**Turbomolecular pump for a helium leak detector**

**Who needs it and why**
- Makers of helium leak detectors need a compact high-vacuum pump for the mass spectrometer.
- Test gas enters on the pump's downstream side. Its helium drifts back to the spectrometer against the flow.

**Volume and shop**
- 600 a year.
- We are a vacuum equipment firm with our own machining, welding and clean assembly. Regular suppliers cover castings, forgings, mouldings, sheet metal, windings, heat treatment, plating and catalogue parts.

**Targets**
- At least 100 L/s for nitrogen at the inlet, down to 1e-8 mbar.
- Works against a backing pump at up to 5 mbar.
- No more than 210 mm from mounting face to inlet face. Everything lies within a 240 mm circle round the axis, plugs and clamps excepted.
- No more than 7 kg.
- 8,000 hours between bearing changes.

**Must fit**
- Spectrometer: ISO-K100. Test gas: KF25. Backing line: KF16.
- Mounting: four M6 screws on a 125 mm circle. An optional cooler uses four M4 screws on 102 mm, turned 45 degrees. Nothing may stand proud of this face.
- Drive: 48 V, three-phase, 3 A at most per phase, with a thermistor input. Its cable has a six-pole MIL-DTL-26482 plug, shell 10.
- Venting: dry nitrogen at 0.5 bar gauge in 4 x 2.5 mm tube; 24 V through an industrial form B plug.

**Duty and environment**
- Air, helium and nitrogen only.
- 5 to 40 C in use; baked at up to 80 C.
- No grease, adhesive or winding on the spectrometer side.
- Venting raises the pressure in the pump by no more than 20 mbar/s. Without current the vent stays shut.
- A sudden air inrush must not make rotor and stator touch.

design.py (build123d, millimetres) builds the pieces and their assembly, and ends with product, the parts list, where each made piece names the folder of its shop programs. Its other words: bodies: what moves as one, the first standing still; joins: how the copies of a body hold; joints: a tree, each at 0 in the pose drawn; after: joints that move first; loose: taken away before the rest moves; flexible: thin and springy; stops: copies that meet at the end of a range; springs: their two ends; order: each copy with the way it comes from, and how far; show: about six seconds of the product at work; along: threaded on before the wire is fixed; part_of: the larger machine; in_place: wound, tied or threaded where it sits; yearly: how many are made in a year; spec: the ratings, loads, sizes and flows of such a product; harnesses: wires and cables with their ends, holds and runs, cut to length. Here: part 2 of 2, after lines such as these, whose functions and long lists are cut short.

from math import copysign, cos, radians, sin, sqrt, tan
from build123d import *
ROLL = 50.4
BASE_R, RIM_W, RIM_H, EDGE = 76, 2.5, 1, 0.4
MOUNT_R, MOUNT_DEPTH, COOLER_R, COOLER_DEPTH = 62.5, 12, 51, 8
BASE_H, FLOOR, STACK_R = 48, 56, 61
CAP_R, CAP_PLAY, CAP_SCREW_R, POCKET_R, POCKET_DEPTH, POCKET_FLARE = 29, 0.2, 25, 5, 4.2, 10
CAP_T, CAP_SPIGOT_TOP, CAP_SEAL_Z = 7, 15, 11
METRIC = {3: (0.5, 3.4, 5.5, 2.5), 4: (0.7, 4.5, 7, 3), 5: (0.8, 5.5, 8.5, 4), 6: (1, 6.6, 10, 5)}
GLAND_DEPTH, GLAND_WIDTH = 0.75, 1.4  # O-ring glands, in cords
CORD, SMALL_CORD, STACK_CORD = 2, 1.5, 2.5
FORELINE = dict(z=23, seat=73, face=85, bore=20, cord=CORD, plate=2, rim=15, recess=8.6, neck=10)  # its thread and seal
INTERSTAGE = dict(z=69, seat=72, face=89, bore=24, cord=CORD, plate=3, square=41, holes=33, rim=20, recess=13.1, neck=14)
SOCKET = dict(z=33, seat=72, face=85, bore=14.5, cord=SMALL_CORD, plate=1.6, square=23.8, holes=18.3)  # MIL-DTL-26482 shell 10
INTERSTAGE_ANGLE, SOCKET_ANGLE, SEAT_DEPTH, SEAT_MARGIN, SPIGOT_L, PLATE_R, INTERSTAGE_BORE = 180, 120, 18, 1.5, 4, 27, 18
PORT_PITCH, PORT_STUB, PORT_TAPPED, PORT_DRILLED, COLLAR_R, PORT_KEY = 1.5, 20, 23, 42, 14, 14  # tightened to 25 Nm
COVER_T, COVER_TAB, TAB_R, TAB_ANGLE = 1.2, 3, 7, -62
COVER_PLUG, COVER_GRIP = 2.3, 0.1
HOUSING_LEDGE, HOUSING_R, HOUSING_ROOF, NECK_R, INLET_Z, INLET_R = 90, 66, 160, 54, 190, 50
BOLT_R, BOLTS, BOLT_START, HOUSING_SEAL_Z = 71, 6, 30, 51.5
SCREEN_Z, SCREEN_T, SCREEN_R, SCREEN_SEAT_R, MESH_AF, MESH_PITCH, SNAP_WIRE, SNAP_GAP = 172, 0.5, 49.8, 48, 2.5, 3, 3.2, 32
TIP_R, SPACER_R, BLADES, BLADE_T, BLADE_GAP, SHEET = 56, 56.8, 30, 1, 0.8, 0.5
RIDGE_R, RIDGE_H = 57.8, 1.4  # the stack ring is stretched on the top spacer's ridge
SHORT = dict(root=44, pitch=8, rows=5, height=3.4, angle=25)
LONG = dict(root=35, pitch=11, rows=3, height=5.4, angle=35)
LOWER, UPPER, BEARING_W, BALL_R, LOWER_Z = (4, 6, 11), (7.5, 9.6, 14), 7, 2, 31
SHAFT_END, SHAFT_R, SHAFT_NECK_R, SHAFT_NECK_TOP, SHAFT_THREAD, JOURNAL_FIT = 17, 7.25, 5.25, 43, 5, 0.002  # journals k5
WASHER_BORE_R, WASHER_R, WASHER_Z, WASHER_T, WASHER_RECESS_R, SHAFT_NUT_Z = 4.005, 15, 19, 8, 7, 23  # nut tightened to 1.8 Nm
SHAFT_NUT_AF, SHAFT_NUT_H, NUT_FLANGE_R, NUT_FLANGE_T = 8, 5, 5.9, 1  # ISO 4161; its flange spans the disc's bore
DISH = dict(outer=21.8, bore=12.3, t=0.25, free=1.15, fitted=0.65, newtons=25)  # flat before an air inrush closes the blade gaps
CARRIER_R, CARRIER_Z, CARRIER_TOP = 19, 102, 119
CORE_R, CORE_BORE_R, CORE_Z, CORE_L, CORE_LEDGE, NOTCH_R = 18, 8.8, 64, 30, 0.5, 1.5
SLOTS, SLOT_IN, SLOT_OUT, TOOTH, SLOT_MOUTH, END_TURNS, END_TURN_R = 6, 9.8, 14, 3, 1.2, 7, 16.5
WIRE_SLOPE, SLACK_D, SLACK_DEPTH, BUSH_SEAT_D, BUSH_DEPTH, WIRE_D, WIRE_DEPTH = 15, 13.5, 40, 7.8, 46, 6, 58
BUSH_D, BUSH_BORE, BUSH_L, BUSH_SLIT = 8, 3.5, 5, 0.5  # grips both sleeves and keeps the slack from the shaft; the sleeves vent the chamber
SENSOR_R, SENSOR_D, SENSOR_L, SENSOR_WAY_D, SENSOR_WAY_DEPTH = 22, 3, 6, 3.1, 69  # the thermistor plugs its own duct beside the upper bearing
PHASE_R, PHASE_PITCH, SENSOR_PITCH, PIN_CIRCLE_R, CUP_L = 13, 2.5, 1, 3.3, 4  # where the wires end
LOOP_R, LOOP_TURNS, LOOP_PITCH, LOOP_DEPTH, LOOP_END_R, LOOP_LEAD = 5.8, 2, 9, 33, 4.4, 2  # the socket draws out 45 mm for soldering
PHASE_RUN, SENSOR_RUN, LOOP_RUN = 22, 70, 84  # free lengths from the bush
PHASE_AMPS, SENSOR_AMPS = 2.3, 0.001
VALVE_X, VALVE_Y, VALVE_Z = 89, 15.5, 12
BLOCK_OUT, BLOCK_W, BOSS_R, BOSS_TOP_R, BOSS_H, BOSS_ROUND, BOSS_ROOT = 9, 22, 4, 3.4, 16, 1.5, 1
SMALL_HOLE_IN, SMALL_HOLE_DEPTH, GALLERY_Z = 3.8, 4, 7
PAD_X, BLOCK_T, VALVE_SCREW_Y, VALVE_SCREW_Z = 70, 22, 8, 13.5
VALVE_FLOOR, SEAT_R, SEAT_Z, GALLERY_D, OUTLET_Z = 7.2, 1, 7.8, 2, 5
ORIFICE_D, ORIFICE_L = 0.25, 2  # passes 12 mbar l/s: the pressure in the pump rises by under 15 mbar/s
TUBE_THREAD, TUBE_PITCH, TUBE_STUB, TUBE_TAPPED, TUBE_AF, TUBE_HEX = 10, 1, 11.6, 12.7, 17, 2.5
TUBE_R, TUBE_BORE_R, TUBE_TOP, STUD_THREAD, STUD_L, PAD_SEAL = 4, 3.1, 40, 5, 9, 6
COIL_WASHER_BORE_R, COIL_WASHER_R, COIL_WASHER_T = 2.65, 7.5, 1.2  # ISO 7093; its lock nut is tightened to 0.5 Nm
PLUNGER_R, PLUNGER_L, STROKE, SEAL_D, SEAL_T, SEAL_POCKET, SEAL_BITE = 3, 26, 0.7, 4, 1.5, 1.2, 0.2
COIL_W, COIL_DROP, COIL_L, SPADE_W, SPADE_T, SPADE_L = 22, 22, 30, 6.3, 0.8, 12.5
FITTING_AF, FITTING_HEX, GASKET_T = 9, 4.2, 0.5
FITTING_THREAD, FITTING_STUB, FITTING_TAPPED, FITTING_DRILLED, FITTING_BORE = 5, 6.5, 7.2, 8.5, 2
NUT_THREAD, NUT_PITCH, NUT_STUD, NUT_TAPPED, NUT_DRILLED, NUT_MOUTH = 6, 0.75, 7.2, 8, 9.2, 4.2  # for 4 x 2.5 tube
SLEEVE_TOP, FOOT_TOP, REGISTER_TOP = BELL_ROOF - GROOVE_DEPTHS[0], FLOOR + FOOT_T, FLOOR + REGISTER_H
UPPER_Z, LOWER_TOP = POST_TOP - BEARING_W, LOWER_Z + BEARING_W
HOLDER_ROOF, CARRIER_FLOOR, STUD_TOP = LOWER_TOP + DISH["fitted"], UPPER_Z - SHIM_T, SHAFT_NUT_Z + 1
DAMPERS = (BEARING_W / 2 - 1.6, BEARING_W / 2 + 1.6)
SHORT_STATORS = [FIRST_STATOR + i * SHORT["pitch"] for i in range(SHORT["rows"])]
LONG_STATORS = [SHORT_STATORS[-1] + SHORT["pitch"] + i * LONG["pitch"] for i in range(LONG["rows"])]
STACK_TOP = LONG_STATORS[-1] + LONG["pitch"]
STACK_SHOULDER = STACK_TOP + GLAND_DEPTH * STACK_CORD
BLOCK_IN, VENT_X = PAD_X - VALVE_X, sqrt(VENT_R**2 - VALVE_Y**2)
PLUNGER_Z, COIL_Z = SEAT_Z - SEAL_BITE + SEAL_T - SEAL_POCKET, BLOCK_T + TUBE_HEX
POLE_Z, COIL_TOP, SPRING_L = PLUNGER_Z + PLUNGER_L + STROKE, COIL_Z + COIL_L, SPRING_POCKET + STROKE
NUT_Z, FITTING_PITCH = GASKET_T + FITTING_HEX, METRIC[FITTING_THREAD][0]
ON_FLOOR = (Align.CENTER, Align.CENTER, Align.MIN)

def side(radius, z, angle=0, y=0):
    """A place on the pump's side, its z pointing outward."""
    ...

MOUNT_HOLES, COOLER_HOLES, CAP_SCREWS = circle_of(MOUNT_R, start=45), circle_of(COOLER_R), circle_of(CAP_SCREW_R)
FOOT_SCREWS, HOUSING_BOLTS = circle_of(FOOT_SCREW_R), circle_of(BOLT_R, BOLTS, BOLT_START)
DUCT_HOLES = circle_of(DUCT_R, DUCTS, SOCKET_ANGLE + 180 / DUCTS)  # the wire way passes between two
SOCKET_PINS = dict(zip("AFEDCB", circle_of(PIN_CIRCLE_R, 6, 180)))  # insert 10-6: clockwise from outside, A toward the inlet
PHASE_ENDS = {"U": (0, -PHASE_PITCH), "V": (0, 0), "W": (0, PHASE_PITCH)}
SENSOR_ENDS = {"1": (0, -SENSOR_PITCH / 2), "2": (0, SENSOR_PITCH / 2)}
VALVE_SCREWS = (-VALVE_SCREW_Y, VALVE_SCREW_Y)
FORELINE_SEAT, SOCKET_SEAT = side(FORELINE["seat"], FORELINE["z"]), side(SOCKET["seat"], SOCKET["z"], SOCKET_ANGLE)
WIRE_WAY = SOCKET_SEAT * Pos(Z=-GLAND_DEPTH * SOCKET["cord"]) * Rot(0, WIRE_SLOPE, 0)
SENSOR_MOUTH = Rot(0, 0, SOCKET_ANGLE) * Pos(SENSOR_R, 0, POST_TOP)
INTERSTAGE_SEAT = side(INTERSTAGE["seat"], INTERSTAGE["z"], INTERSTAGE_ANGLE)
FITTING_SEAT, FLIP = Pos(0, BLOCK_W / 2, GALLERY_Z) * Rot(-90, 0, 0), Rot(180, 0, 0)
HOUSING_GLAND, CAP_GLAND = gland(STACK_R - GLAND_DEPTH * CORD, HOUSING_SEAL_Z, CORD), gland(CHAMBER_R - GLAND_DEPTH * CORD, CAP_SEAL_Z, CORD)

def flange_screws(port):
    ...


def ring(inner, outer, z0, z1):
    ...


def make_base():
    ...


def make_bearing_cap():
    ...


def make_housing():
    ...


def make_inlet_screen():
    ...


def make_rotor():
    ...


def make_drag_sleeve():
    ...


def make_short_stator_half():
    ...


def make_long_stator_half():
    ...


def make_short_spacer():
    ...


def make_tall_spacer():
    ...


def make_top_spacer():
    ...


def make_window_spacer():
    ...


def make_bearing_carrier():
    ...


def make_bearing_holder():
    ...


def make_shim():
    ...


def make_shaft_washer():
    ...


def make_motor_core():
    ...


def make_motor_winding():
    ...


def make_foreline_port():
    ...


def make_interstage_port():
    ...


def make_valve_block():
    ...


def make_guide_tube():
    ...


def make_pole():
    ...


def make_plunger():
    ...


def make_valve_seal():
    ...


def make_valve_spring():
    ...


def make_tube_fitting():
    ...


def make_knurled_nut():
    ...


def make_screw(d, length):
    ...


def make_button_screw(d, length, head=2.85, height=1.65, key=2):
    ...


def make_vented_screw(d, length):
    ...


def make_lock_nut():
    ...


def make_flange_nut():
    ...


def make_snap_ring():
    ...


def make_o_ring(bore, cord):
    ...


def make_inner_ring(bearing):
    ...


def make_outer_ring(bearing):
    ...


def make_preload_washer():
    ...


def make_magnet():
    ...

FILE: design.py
def make_socket():
    height = SOCKET["face"] - SOCKET["seat"]
    with BuildPart() as socket:
        with BuildSketch():
            RectangleRounded(SOCKET["square"], SOCKET["square"], 2.5)
        extrude(amount=SOCKET["plate"])
        add([ring(0, SOCKET["bore"] / 2 - 0.1, -SPIGOT_L, 0), ring(6.2, 7.5, SOCKET["plate"], height)])  # bayonet studs left out
        with Locations(flange_screws(SOCKET)):
            Hole(1.55)
        with Locations(*SOCKET_PINS.values()):
            add(ring(0, 0.5, -SPIGOT_L - CUP_L, height - 1))
    return socket.part


def make_lead_bush():
    with BuildPart() as bush:
        with BuildSketch():
            Circle(BUSH_D / 2)
            Circle(BUSH_BORE / 2, mode=Mode.SUBTRACT)
            Rectangle(BUSH_D, BUSH_SLIT, align=(Align.MIN, Align.CENTER), mode=Mode.SUBTRACT)
        extrude(amount=BUSH_L)
    return bush.part


def make_coil():
    with BuildPart() as coil:
        with BuildSketch(), Locations((0, (COIL_DROP - COIL_W / 2) / 2)):
            RectangleRounded(COIL_W, COIL_DROP + COIL_W / 2, 1.5)
        extrude(amount=COIL_L)
        Hole(TUBE_R + 0.1)
    return coil.part


def make_coil_spade():
    with BuildPart() as spade:
        with BuildSketch() as outline:
            Rectangle(SPADE_W, SPADE_L, align=(Align.CENTER, Align.MIN))
            chamfer(outline.vertices().group_by(Axis.Y)[-1], 1)
            with Locations((0, SPADE_L - 4)):
                Circle(0.9, mode=Mode.SUBTRACT)
        extrude(amount=SPADE_T / 2, both=True)
    return spade.part


def make_port_cover():
    with BuildPart() as cover:
        Cylinder(FORELINE["rim"], COVER_T, align=ON_FLOOR)
        with PolarLocations(FORELINE["rim"] + COVER_TAB - TAB_R, 1, TAB_ANGLE):  # pull tab
            Cylinder(TAB_R, COVER_T, align=ON_FLOOR)
        add(ring(FORELINE["recess"] - 1, FORELINE["recess"] + COVER_GRIP, -COVER_PLUG, 0))
    return cover.part


# Places in the product
LYING = Pos(0, 0, BASE_R) * Rot(-90, 0, 0)
PUMP, VALVE = LYING * Rot(0, 0, ROLL), LYING * Pos(VALVE_X, VALVE_Y, VALVE_Z)
MOTOR, AT_WIRE_WAY = PUMP * Rot(0, 0, SOCKET_ANGLE), PUMP * WIRE_WAY
AT_FORELINE, AT_INTERSTAGE, AT_SOCKET, AT_FITTING = PUMP * FORELINE_SEAT, PUMP * INTERSTAGE_SEAT, PUMP * SOCKET_SEAT, VALVE * FITTING_SEAT
IN_RECESS, IN_SMALL_RECESS = Pos(Z=-GLAND_DEPTH * CORD / 2), Pos(Z=-GLAND_DEPTH * SMALL_CORD / 2)
SPADES = [Pos(Z=1), *[Pos(x, 0, 13) * Rot(0, 90, 0) for x in (-5.5, 5.5)]]  # earth and two poles, industrial form B
O_RINGS = {"Cap seal": (32, CORD), "Housing seal": (116, CORD), "Stack ring": (113, STACK_CORD), "Socket seal": (15, SMALL_CORD),
           "Foreline seal": (FORELINE["bore"] + 1, CORD), "Interstage seal": (INTERSTAGE["bore"] + 1, CORD),
           "Lower damping ring": (24, SMALL_CORD), "Upper damping ring": (2 * UPPER[2], SMALL_CORD),
           "Pad seal": (PAD_SEAL + 1, SMALL_CORD), "Tube seal": (TUBE_THREAD + 1, SMALL_CORD)}
STRETCHED = {"Cap seal": 2 * CAP_GLAND[0], "Housing seal": 2 * HOUSING_GLAND[0], "Stack ring": 2 * RIDGE_R}  # bores as fitted, 2 to 3% up

if __name__ == "__main__":
    seal = {name: make_o_ring(STRETCHED.get(name, bore), cord) for name, (bore, cord) in O_RINGS.items()}
    short_half, long_half, short_spacer, tall_spacer = make_short_stator_half(), make_long_stator_half(), make_short_spacer(), make_tall_spacer()
    short_m3, m3, m4, m5 = make_screw(3, 8), make_screw(3, 35), make_screw(4, 10), make_screw(5, 50)
    assembly = Compound(children=[
        PUMP * make_base(),  # Base-1
        PUMP * make_bearing_cap(),  # Bearing cap-1
        *[PUMP * Pos(x, y, POCKET_DEPTH) * FLIP * m4 for x, y in CAP_SCREWS],  # Cap screw
        PUMP * Pos(Z=CAP_SEAL_Z) * seal["Cap seal"],  # Cap seal-1
        PUMP * make_housing(),  # Housing-1
        *[PUMP * Pos(x, y, HOUSING_LEDGE) * m5 for x, y in HOUSING_BOLTS],  # Housing screw
        PUMP * Pos(Z=HOUSING_SEAL_Z) * seal["Housing seal"],  # Housing seal-1
        PUMP * Pos(Z=SCREEN_Z) * make_inlet_screen(),  # Inlet screen-1
        PUMP * Pos(Z=SCREEN_Z + SCREEN_T + SNAP_WIRE / 2) * make_snap_ring(),  # Snap ring-1
        PUMP * make_drag_sleeve(),  # Drag sleeve-1
        *[PUMP * Pos(x, y, FOOT_TOP) * make_vented_screw(4, 10) for x, y in FOOT_SCREWS],  # Sleeve screw
        PUMP * Pos(Z=FLOOR) * make_window_spacer(),  # Window spacer-1
        *[PUMP * Pos(Z=z) * Rot(0, 0, a) * short_half for z in SHORT_STATORS for a in (0, 180)],  # Short stator half
        *[PUMP * Pos(Z=z) * Rot(0, 0, a) * long_half for z in LONG_STATORS for a in (0, 180)],  # Long stator half
        *[PUMP * Pos(Z=z + SHEET) * short_spacer for z in SHORT_STATORS],  # Short spacer
        *[PUMP * Pos(Z=z + SHEET) * tall_spacer for z in LONG_STATORS[:-1]],  # Tall spacer
        PUMP * Pos(Z=LONG_STATORS[-1] + SHEET) * make_top_spacer(),  # Top spacer-1
        PUMP * Pos(Z=(STACK_TOP + STACK_SHOULDER) / 2) * seal["Stack ring"],  # Stack ring-1
        PUMP * make_rotor(),  # Rotor-1
        PUMP * Pos(Z=CORE_Z) * make_magnet(),  # Magnet-1
        PUMP * Pos(Z=UPPER_Z) * make_inner_ring(UPPER),  # Upper bearing inner ring-1
        PUMP * Pos(Z=UPPER_Z) * make_outer_ring(UPPER),  # Upper bearing outer ring-1
        PUMP * Pos(Z=LOWER_Z) * make_inner_ring(LOWER),  # Lower bearing inner ring-1
        PUMP * Pos(Z=LOWER_Z) * make_outer_ring(LOWER),  # Lower bearing outer ring-1
        *[PUMP * Pos(Z=UPPER_Z + z) * seal["Upper damping ring"] for z in DAMPERS],  # Upper damping ring
        *[PUMP * Pos(Z=LOWER_Z + z) * seal["Lower damping ring"] for z in DAMPERS],  # Lower damping ring
        PUMP * make_bearing_holder(),  # Bearing holder-1
        PUMP * Pos(Z=HOLDER_ROOF) * FLIP * make_preload_washer(),  # Lower preload washer-1
        PUMP * Pos(Z=CARRIER_FLOOR) * make_shim(),  # Shim-1
        PUMP * make_shaft_washer(),  # Shaft washer-1
        PUMP * Pos(Z=SHAFT_NUT_Z) * FLIP * make_flange_nut(),  # Shaft nut-1
        MOTOR * make_bearing_carrier(),  # Bearing carrier-1
        MOTOR * Pos(SENSOR_R, 0, UPPER_Z) * ring(0, SENSOR_D / 2, 0, SENSOR_L),  # Thermistor-1
        MOTOR * Pos(Z=CORE_Z) * make_motor_core(),  # Motor core-1
        MOTOR * Pos(Z=CORE_Z) * make_motor_winding(),  # Motor winding-1
        AT_WIRE_WAY * Pos(Z=-BUSH_DEPTH) * make_lead_bush(),  # Lead bush-1
        AT_SOCKET * make_socket(),  # Socket-1
        AT_SOCKET * IN_SMALL_RECESS * seal["Socket seal"],  # Socket seal-1
        *[AT_SOCKET * Pos(x, y, SOCKET["plate"]) * make_button_screw(3, 8) for x, y in flange_screws(SOCKET)],  # Socket screw
        AT_FORELINE * make_foreline_port(),  # Foreline port-1
        AT_FORELINE * IN_RECESS * seal["Foreline seal"],  # Foreline seal-1
        PUMP * side(FORELINE["face"], FORELINE["z"]) * make_port_cover(),  # Port cover-1
        AT_INTERSTAGE * make_interstage_port(),  # Interstage port-1
        AT_INTERSTAGE * IN_RECESS * seal["Interstage seal"],  # Interstage seal-1
        *[AT_INTERSTAGE * Pos(x, y, INTERSTAGE["plate"]) * short_m3 for x, y in flange_screws(INTERSTAGE)],  # Port screw
        VALVE * make_valve_block(),  # Valve block-1
        *[VALVE * side(BLOCK_OUT, VALVE_SCREW_Z, 0, y) * m3 for y in VALVE_SCREWS],  # Valve screw
        VALVE * side(-BLOCK_IN, GALLERY_Z, 180) * IN_SMALL_RECESS * seal["Pad seal"],  # Pad seal-1
        VALVE * Pos(Z=BLOCK_T) * IN_SMALL_RECESS * seal["Tube seal"],  # Tube seal-1
        VALVE * make_guide_tube(),  # Guide tube-1
        VALVE * make_pole(),  # Pole-1
        VALVE * Pos(Z=PLUNGER_Z) * make_plunger(),  # Plunger-1
        VALVE * Pos(Z=SEAT_Z - SEAL_BITE) * make_valve_seal(),  # Valve seal-1
        VALVE * Pos(Z=POLE_Z - SPRING_L) * make_valve_spring(),  # Valve spring-1
        VALVE * Pos(Z=COIL_Z) * make_coil(),  # Coil-1
        *[VALVE * Pos(0, COIL_DROP, COIL_Z) * place * make_coil_spade() for place in SPADES],  # Coil spade
        VALVE * Pos(Z=COIL_TOP) * ring(COIL_WASHER_BORE_R, COIL_WASHER_R, 0, COIL_WASHER_T),  # Coil washer-1
        VALVE * Pos(Z=COIL_TOP + COIL_WASHER_T) * make_lock_nut(),  # Coil nut-1
        AT_FITTING * ring(2.55, 4.5, 0, GASKET_T),  # Fitting washer-1
        AT_FITTING * Rot(0, 0, 15) * make_tube_fitting(),  # Tube fitting-1
        AT_FITTING * Pos(Z=NUT_Z + 0.3) * Rot(0, 0, 30) * make_knurled_nut(),  # Knurled nut-1
    ])


def at(place, x=0, y=0, z=0):
    return list((place * Pos(x, y, z)).position)


def way(place, x=0, y=0, z=1):
    return list((place * Pos(x, y, z)).position - place.position)


def copies(name, count):
    return [f"{name}-{i + 1}" for i in range(count)]


def put(names, direction, travel):
    return {"put": [names] if isinstance(names, str) else names, "from": direction, "travel": travel}


def thread(male, d, pitch, place, z0, z1):
    return {"male": male, "d": d, "pitch": pitch, "from": at(place, z=z0), "to": at(place, z=z1)}


def made(name, material, finish, *threads):
    return {name: {"folder": name.lower().replace(" ", "_"), "material": material, "finish": finish, "threads": list(threads)}}


def stack_steps(half, spacers):
    return [step for i, spacer in enumerate(spacers) for step in (put(f"{half}-{2 * i + 1}", way(PUMP, 0, 1, 0), BASE_R),
                                                                  put(f"{half}-{2 * i + 2}", way(PUMP, 0, -1, 0), BASE_R),
                                                                  put(spacer, INLET_SIDE, 100))]


def wire_end(copy, by, place, pins, **more):
    """Wires that leave their pins toward the place's -z."""
    return {"on": copy, "by": by, "at": at(place), "out": way(place, z=-1), "pins": {name: at(place, *p) for name, p in pins.items()}, **more}


def service_loop(points=6):
    """The leads' coil in the slack chamber, with so many points a turn; its ends run in toward the axis."""
    last = points * LOOP_TURNS
    places = [AT_WIRE_WAY * Rot(0, 0, 360 * (i - 1) / points) * Pos(Z=LOOP_PITCH * i / points - LOOP_DEPTH) for i in range(last + 1)]
    return [at(places[0], LOOP_END_R, 0, -LOOP_LEAD), *[at(place, LOOP_R) for place in places[1:last]], at(places[last], LOOP_END_R, 0, LOOP_LEAD)]


INLET_SIDE, BASE_SIDE, HERE = [0, 1, 0], [0, -1, 0], Location()
AL, SS, MAGNETIC, SPRINGY = "aluminium 6061-T6", "stainless steel 304", "stainless steel 430", "stainless spring steel 301"
COIL = "solenoid coil 24 V 5 W, 22 mm, 8 mm bore, with 6.3 mm spade terminals"
PRELOAD = "slotted ball bearing disc spring {outer} x {bore} x {t}, free height {free}, {newtons} N at {fitted}".format(**DISH)
HYBRID = "hybrid angular contact ball bearing {}, P4, Si3N4 balls, PEEK cage, shields, vacuum grease, {} rpm"
BEARINGS = {"Upper": HYBRID.format("71902 C, 15 x 28 x 7", 67000), "Lower": HYBRID.format("708 C, 8 x 22 x 7", 100000)}
product = {
    "name": "Hybrid turbomolecular pump", "yearly": 600, "part_of": "helium leak detector",  # it runs only bolted down by its four M6 holes
    "pieces": {
        **made("Base", AL, "aluminium", thread(False, FORELINE["bore"], PORT_PITCH, FORELINE_SEAT, 0, -PORT_TAPPED)),
        **made("Bearing cap", AL, "aluminium"),
        **made("Housing", AL, "aluminium"),
        **made("Inlet screen", SPRINGY, "stainless steel"),
        **made("Rotor", "aluminium 7075-T6", "aluminium"),
        **made("Drag sleeve", AL, "aluminium"),
        **made("Short stator half", "aluminium 5052-H32", "aluminium"),
        **made("Long stator half", "aluminium 5052-H32", "aluminium"),
        **made("Short spacer", AL, "aluminium"),
        **made("Tall spacer", AL, "aluminium"),
        **made("Top spacer", AL, "aluminium"),
        **made("Window spacer", AL, "aluminium"),
        **made("Bearing carrier", AL, "aluminium"),
        **made("Bearing holder", "phosphor bronze", "bronze"),
        **made("Shim", SS, "stainless steel"),
        **made("Shaft washer", SS, "stainless steel"),
        **made("Motor core", "electrical steel NO20", "steel"),
        **made("Motor winding", "copper winding", "copper"),
        **made("Foreline port", SS, "stainless steel", thread(True, FORELINE["bore"], PORT_PITCH, HERE, 0, -PORT_STUB)),
        **made("Interstage port", SS, "stainless steel"),
        **made("Valve block", "brass CW617N", "brass", thread(False, TUBE_THREAD, TUBE_PITCH, HERE, BLOCK_T, BLOCK_T - TUBE_TAPPED),
               thread(False, FITTING_THREAD, FITTING_PITCH, FITTING_SEAT, 0, -FITTING_TAPPED)),
        **made("Guide tube", SS, "stainless steel", thread(True, TUBE_THREAD, TUBE_PITCH, HERE, BLOCK_T, BLOCK_T - TUBE_STUB)),
        **made("Pole", MAGNETIC, "stainless steel"),
        **made("Plunger", MAGNETIC, "stainless steel"),
        **made("Valve seal", "rubber FKM", "black rubber"),
        **made("Valve spring", SS, "stainless steel"),
        **made("Tube fitting", "brass C360", "nickel", thread(True, FITTING_THREAD, FITTING_PITCH, HERE, 0, GASKET_T - FITTING_STUB),
               thread(True, NUT_THREAD, NUT_PITCH, HERE, NUT_Z, NUT_Z + NUT_STUD)),
        **made("Knurled nut", "brass C360", "nickel", thread(False, NUT_THREAD, NUT_PITCH, HERE, 0, NUT_TAPPED)),
        **{name: {"bought": f"ORING {bore:g}x{cord:g}", "material": "rubber FKM"} for name, (bore, cord) in O_RINGS.items()},
        **{name: {"bought": size, "material": SS, "finish": "stainless steel"} for name, size in (
            ("Cap screw", "ISO4762 M4x10"), ("Housing screw", "ISO4762 M5x50"), ("Valve screw", "ISO4762 M3x35"),
            ("Socket screw", "ISO7380 M3x8"), ("Port screw", "ISO4762 M3x8"),
            ("Coil nut", "ISO7040 M5"))},
        "Shaft nut": {"bought": "hexagon flange nut ISO 4161 M5, plain face", "material": SS, "finish": "stainless steel",
                      "threads": [thread(False, SHAFT_THREAD, METRIC[SHAFT_THREAD][0], HERE, 0, SHAFT_NUT_H)]},
        "Sleeve screw": {"bought": "vented socket cap screw M4x10", "material": SS, "finish": "stainless steel",
                         "threads": [thread(True, 4, METRIC[4][0], HERE, 0, -10)]},
        **{f"{end} bearing {part} ring": {"bought": size, "material": "stainless steel 440C", "finish": "stainless steel"}
           for end, size in BEARINGS.items() for part in ("inner", "outer")},
        **{name: {"bought": size, "material": SPRINGY, "finish": "stainless steel", "flexible": True} for name, size in (
            ("Lower preload washer", PRELOAD), ("Snap ring", "round wire circlip DIN 7993 B 100"))},
        "Magnet": {"bought": "nickel-plated SmCo rotor magnet 11 s6 x 30, two poles across", "material": "magnet SmCo", "finish": "nickel", "grams": 23},
        "Thermistor": {"bought": "glass NTC thermistor 10 kohm, 3 x 6, with AWG28 PTFE leads", "material": "glass", "finish": "black plastic", "grams": 0.1},
        "Socket": {"bought": "hermetic six-pin flange socket MIL-DTL-26482 10-6, 5 A, size 20 solder cups",
                   "material": SS, "finish": "stainless steel", "grams": 16},
        "Lead bush": {"bought": f"slit cable gland insert {BUSH_D} x {BUSH_BORE} x {BUSH_L}", "material": "rubber FKM", "finish": "black rubber"},
        "Coil": {"bought": COIL, "material": "PA6-GF30", "finish": "black plastic", "grams": 55},
        "Coil spade": {"bought": COIL, "material": "brass C260", "finish": "tin", "grams": 0.5},
        "Coil washer": {"bought": "large washer ISO 7093, 5.3 x 15 x 1.2", "material": SS, "finish": "stainless steel"},
        "Fitting washer": {"bought": "sealing washer 5 x 9 x 0.5", "material": "aluminium 1050-H14", "finish": "aluminium"},
        "Port cover": {"bought": "KF16 dust cap", "material": "LDPE", "finish": "black plastic", "grams": 1, "flexible": True},
    },
    "bodies": {"casing": ["Base-1"], "plunger": ["Plunger-1", "Valve seal-1"], "cover": ["Port cover-1"],
               "rotor": ["Rotor-1", "Magnet-1", "Upper bearing inner ring-1", "Lower bearing inner ring-1", "Shaft washer-1", "Shaft nut-1"]},
    "joints": [{"name": "rotor", "type": "hinge", "on": "casing", "moves": "rotor", "at": at(PUMP, z=UPPER_Z), "axis": INLET_SIDE},
               {"name": "vent", "type": "slide", "on": "casing", "moves": "plunger", "at": at(VALVE, z=PLUNGER_Z), "axis": INLET_SIDE, "range": [0, STROKE]},
               {"name": "cover", "type": "slide", "on": "casing", "moves": "cover", "at": at(PUMP, FORELINE["face"], 0, FORELINE["z"]),
                "axis": way(AT_FORELINE), "range": [0, 15], "loose": True}],
    "stops": [{"joint": "vent", "at": 0, "between": ["Valve seal-1", "Valve block-1"]}, {"joint": "vent", "at": STROKE, "between": ["Plunger-1", "Pole-1"]}],
    "springs": [{"copy": "Valve spring-1", "from": ["plunger", at(VALVE, z=POLE_Z - SPRING_L)], "to": ["casing", at(VALVE, z=POLE_Z)]}],
    "joins": [["Motor core-1", "Base-1", "glue"], ["Motor winding-1", "Motor core-1", "glue"],  # vacuum epoxy
              ["Thermistor-1", "Base-1", "glue"], ["Valve seal-1", "Plunger-1", "glue"],
              ["Shaft nut-1", "Rotor-1", "glue"],  # thread locker
              ["Bearing carrier-1", "Base-1", "press"], ["Upper bearing inner ring-1", "Rotor-1", "press"], ["Lower bearing inner ring-1", "Rotor-1", "press"],
              ["Magnet-1", "Rotor-1", "press"],  # chilled, into the warmed shaft
              ["Snap ring-1", "Housing-1", "snap"], ["Lead bush-1", "Base-1", "press"],
              ["Pole-1", "Guide tube-1", "weld"]],  # TIG in the chamfers, dressed flush
    # The drive's cable and the valve coil's form B plug (24 V, 0.2 A) come with the leak detector: socket and spades stay bare outside.
    "harnesses": [{
        "name": "Motor and thermistor", "after": "@motor",
        # the shrink sleeve on each soldered joint is left out
        "ends": {"socket": wire_end("Socket-1", "solder", AT_SOCKET * Pos(Z=-SPIGOT_L - CUP_L), SOCKET_PINS),
                 "motor": wire_end("Motor winding-1", "solder", MOTOR * Pos(PHASE_R, 0, CORE_Z - END_TURNS), PHASE_ENDS,
                                   after="Motor winding-1"),  # laced into the end turns before these are impregnated
                 "sensor": wire_end("Thermistor-1", "lead", MOTOR * Pos(SENSOR_R, 0, UPPER_Z), SENSOR_ENDS)},
        "holds": {"bush": {"by": "Lead bush-1", "at": at(AT_WIRE_WAY, z=BUSH_L / 2 - BUSH_DEPTH), "along": way(AT_WIRE_WAY)}},
        "runs": [{"via": ["motor", PHASE_RUN, "bush"], "cover": "white sleeve"},  # PTFE sleeves, against the drillings' edges
                 {"via": ["sensor", SENSOR_RUN, at(PUMP * SENSOR_MOUTH, z=-SENSOR_WAY_DEPTH), "bush"], "cover": "twisted, grey sleeve"},
                 {"via": ["bush", LOOP_RUN, *service_loop(), "socket"], "dressed": True}],
        # pin D is spare; the socket's shell earths the casing
        "wires": [["U", "socket.A", "motor.U", "AWG22 PTFE red", PHASE_AMPS],
                  ["V", "socket.B", "motor.V", "AWG22 PTFE yellow", PHASE_AMPS],
                  ["W", "socket.C", "motor.W", "AWG22 PTFE blue", PHASE_AMPS],
                  ["NTC", "socket.E", "sensor.1", "AWG28 PTFE white", SENSOR_AMPS],
                  ["NTC return", "socket.F", "sensor.2", "AWG28 PTFE white", SENSOR_AMPS]]}],
    "order": [
        {"put": ["Base-1"]},
        put("Thermistor-1", INLET_SIDE, 10),  # leads first; a hook draws them out through the empty wire way
        {"group": "motor", "steps": [{"put": ["Motor core-1"]}, {"put": ["Motor winding-1"], "in_place": "wound"}]},
        put("@motor", INLET_SIDE, 70),  # notch toward the thermistor; a draw wire takes its leads through the wire way as it sinks
        put("Lead bush-1", way(AT_WIRE_WAY), 55),  # pushed home over the leads with a tube
        {"group": "carrier", "steps": [{"put": ["Bearing carrier-1"]}, put("Shim-1", INLET_SIDE, 15),
                                       put(copies("Upper damping ring", 2), INLET_SIDE, 15)]},
        put("@carrier", INLET_SIDE, 20),
        # the seal goes over the leads before they are soldered; the socket then closes up their coil
        put("Socket seal-1", way(AT_SOCKET), 15), put("Socket-1", way(AT_SOCKET), 25), put(copies("Socket screw", 4), way(AT_SOCKET), 25),
        put("Drag sleeve-1", INLET_SIDE, 70), put(copies("Sleeve screw", 4), INLET_SIDE, 70),
        {"group": "holder", "steps": [{"put": ["Bearing holder-1"]}, put(copies("Lower damping ring", 2), INLET_SIDE, 15)]},
        put("@holder", BASE_SIDE, 45),
        {"group": "rotor", "steps": [{"put": ["Rotor-1"]}, put("Magnet-1", INLET_SIDE, 100),
                                     put(["Upper bearing inner ring-1", "Upper bearing outer ring-1"], BASE_SIDE, 105)]},
        put("@rotor", INLET_SIDE, 105),  # led by the carrier's bore, and by a pin on its stud that runs in the holder
        put("Lower preload washer-1", BASE_SIDE, 45), put(["Lower bearing inner ring-1", "Lower bearing outer ring-1"], BASE_SIDE, 45),
        put("Shaft washer-1", BASE_SIDE, 45), put("Shaft nut-1", BASE_SIDE, 45),
        {"group": "cap", "steps": [{"put": ["Bearing cap-1"]}, put("Cap seal-1", INLET_SIDE, 25)]},
        put("@cap", BASE_SIDE, 40), put(copies("Cap screw", 4), BASE_SIDE, 20),
        put("Housing seal-1", INLET_SIDE, 110), put("Window spacer-1", INLET_SIDE, 100),
        *stack_steps("Short stator half", copies("Short spacer", SHORT["rows"])),
        *stack_steps("Long stator half", [*copies("Tall spacer", LONG["rows"] - 1), "Top spacer-1"]),
        put("Stack ring-1", INLET_SIDE, 10), put("Housing-1", INLET_SIDE, 110), put(copies("Housing screw", BOLTS), INLET_SIDE, 155),
        put("Interstage seal-1", way(AT_INTERSTAGE), 15), put("Interstage port-1", way(AT_INTERSTAGE), 25), put(copies("Port screw", 4), way(AT_INTERSTAGE), 25),
        put("Foreline seal-1", way(AT_FORELINE), 15), put("Foreline port-1", way(AT_FORELINE), 25),
        {"group": "armature", "steps": [{"put": ["Guide tube-1"]}, put("Pole-1", INLET_SIDE, 10), put("Valve spring-1", BASE_SIDE, 30),
                                        put("Plunger-1", BASE_SIDE, 30), put("Valve seal-1", BASE_SIDE, 5)]},

        {"group": "valve", "steps": [{"put": ["Valve block-1"]}, put("Tube seal-1", INLET_SIDE, 5), put("@armature", INLET_SIDE, 20),
                                     *[put(name, way(AT_FITTING), 15) for name in ("Fitting washer-1", "Tube fitting-1", "Knurled nut-1")],
                                     put(["Coil-1", *copies("Coil spade", 3)], INLET_SIDE, 45), put("Coil washer-1", INLET_SIDE, 12),
                                     put("Coil nut-1", INLET_SIDE, 10), put("Pad seal-1", [-1, 0, 0], 5)]},
        put("@valve", [1, 0, 0], 20), put(copies("Valve screw", 2), [1, 0, 0], 45),
        # the finished pump is trimmed at speed, through inlet and cap, with screws that differ from pump to pump and are left out
        put("Inlet screen-1", INLET_SIDE, 20), put("Snap ring-1", INLET_SIDE, 20), put("Port cover-1", way(AT_FORELINE), 10)],
    "show": [{"move": {"rotor": 720}, "seconds": 5, "steady": True},
             {"move": {"vent": STROKE}, "seconds": 0.5}, {"move": {"vent": 0}, "seconds": 0.5}],
    "spec": {"mates": [["Housing-1", "ISO-K100 flange", at(PUMP, z=INLET_Z), INLET_SIDE],
                       ["Interstage port-1", "KF25 flange", at(AT_INTERSTAGE, z=INTERSTAGE["face"] - INTERSTAGE["seat"]), way(AT_INTERSTAGE)],
                       ["Foreline port-1", "KF16 flange", at(AT_FORELINE, z=FORELINE["face"] - FORELINE["seat"]), way(AT_FORELINE)],
                       ["Base-1", f"PCD {2 * MOUNT_R:g}"]],
             "vacuum": ["Housing-1", "Base-1", "Bearing cap-1", "Foreline port-1", "Interstage port-1"], "meets": ["air", "He", "N2"],
             # winding, adhesive and greased bearings stand in the fore-vacuum, out of the stream
             "wetted": ["Inlet screen-1", "Rotor-1", "Magnet-1", "Drag sleeve-1", "Short stator half-1", "Long stator half-1",
                        "Window spacer-1", "Short spacer-1", "Tall spacer-1", "Top spacer-1", "Stack ring-1", "Valve block-1"],
             "mbar": 1e-8, "bake_c": 80, "range_c": [5, 40], "rpm": 51000, "grams": 6000,
             "volts": 48, "watts": 100,  # running up, from a separate drive that holds the fuse and the current limit
             "hot": {"Motor winding-1": 70, "Coil-1": 85, "Housing-1": 50},  # no heaters: what they reach when left on in still air
             "loads": [{"in": "Housing-1", "bar": 1}],  # the air presses from outside
             # the pumped gas is at 10 mbar absolute or less
             "flows": [*[{"of": "air", "bar": 0, "in": mouth, "out": at(AT_FORELINE, z=5), "open": {"cover": 15}, "bore": 1}
                         for mouth in (at(PUMP, z=INLET_Z - 6), at(AT_INTERSTAGE, z=5))],
                       {"of": "air", "bar": 0, "in": at(PUMP, *DUCT_HOLES[0], CARRIER_Z), "out": at(AT_FORELINE, z=5), "open": {"cover": 15}, "bore": 6},
                       {"of": "nitrogen", "bar": 0.5, "in": at(AT_FITTING, z=NUT_Z), "out": at(VALVE, BLOCK_IN - 5, 0, OUTLET_Z),
                        "open": {"vent": STROKE}, "shut": {"vent": 0}, "bore": ORIFICE_D}]},
}
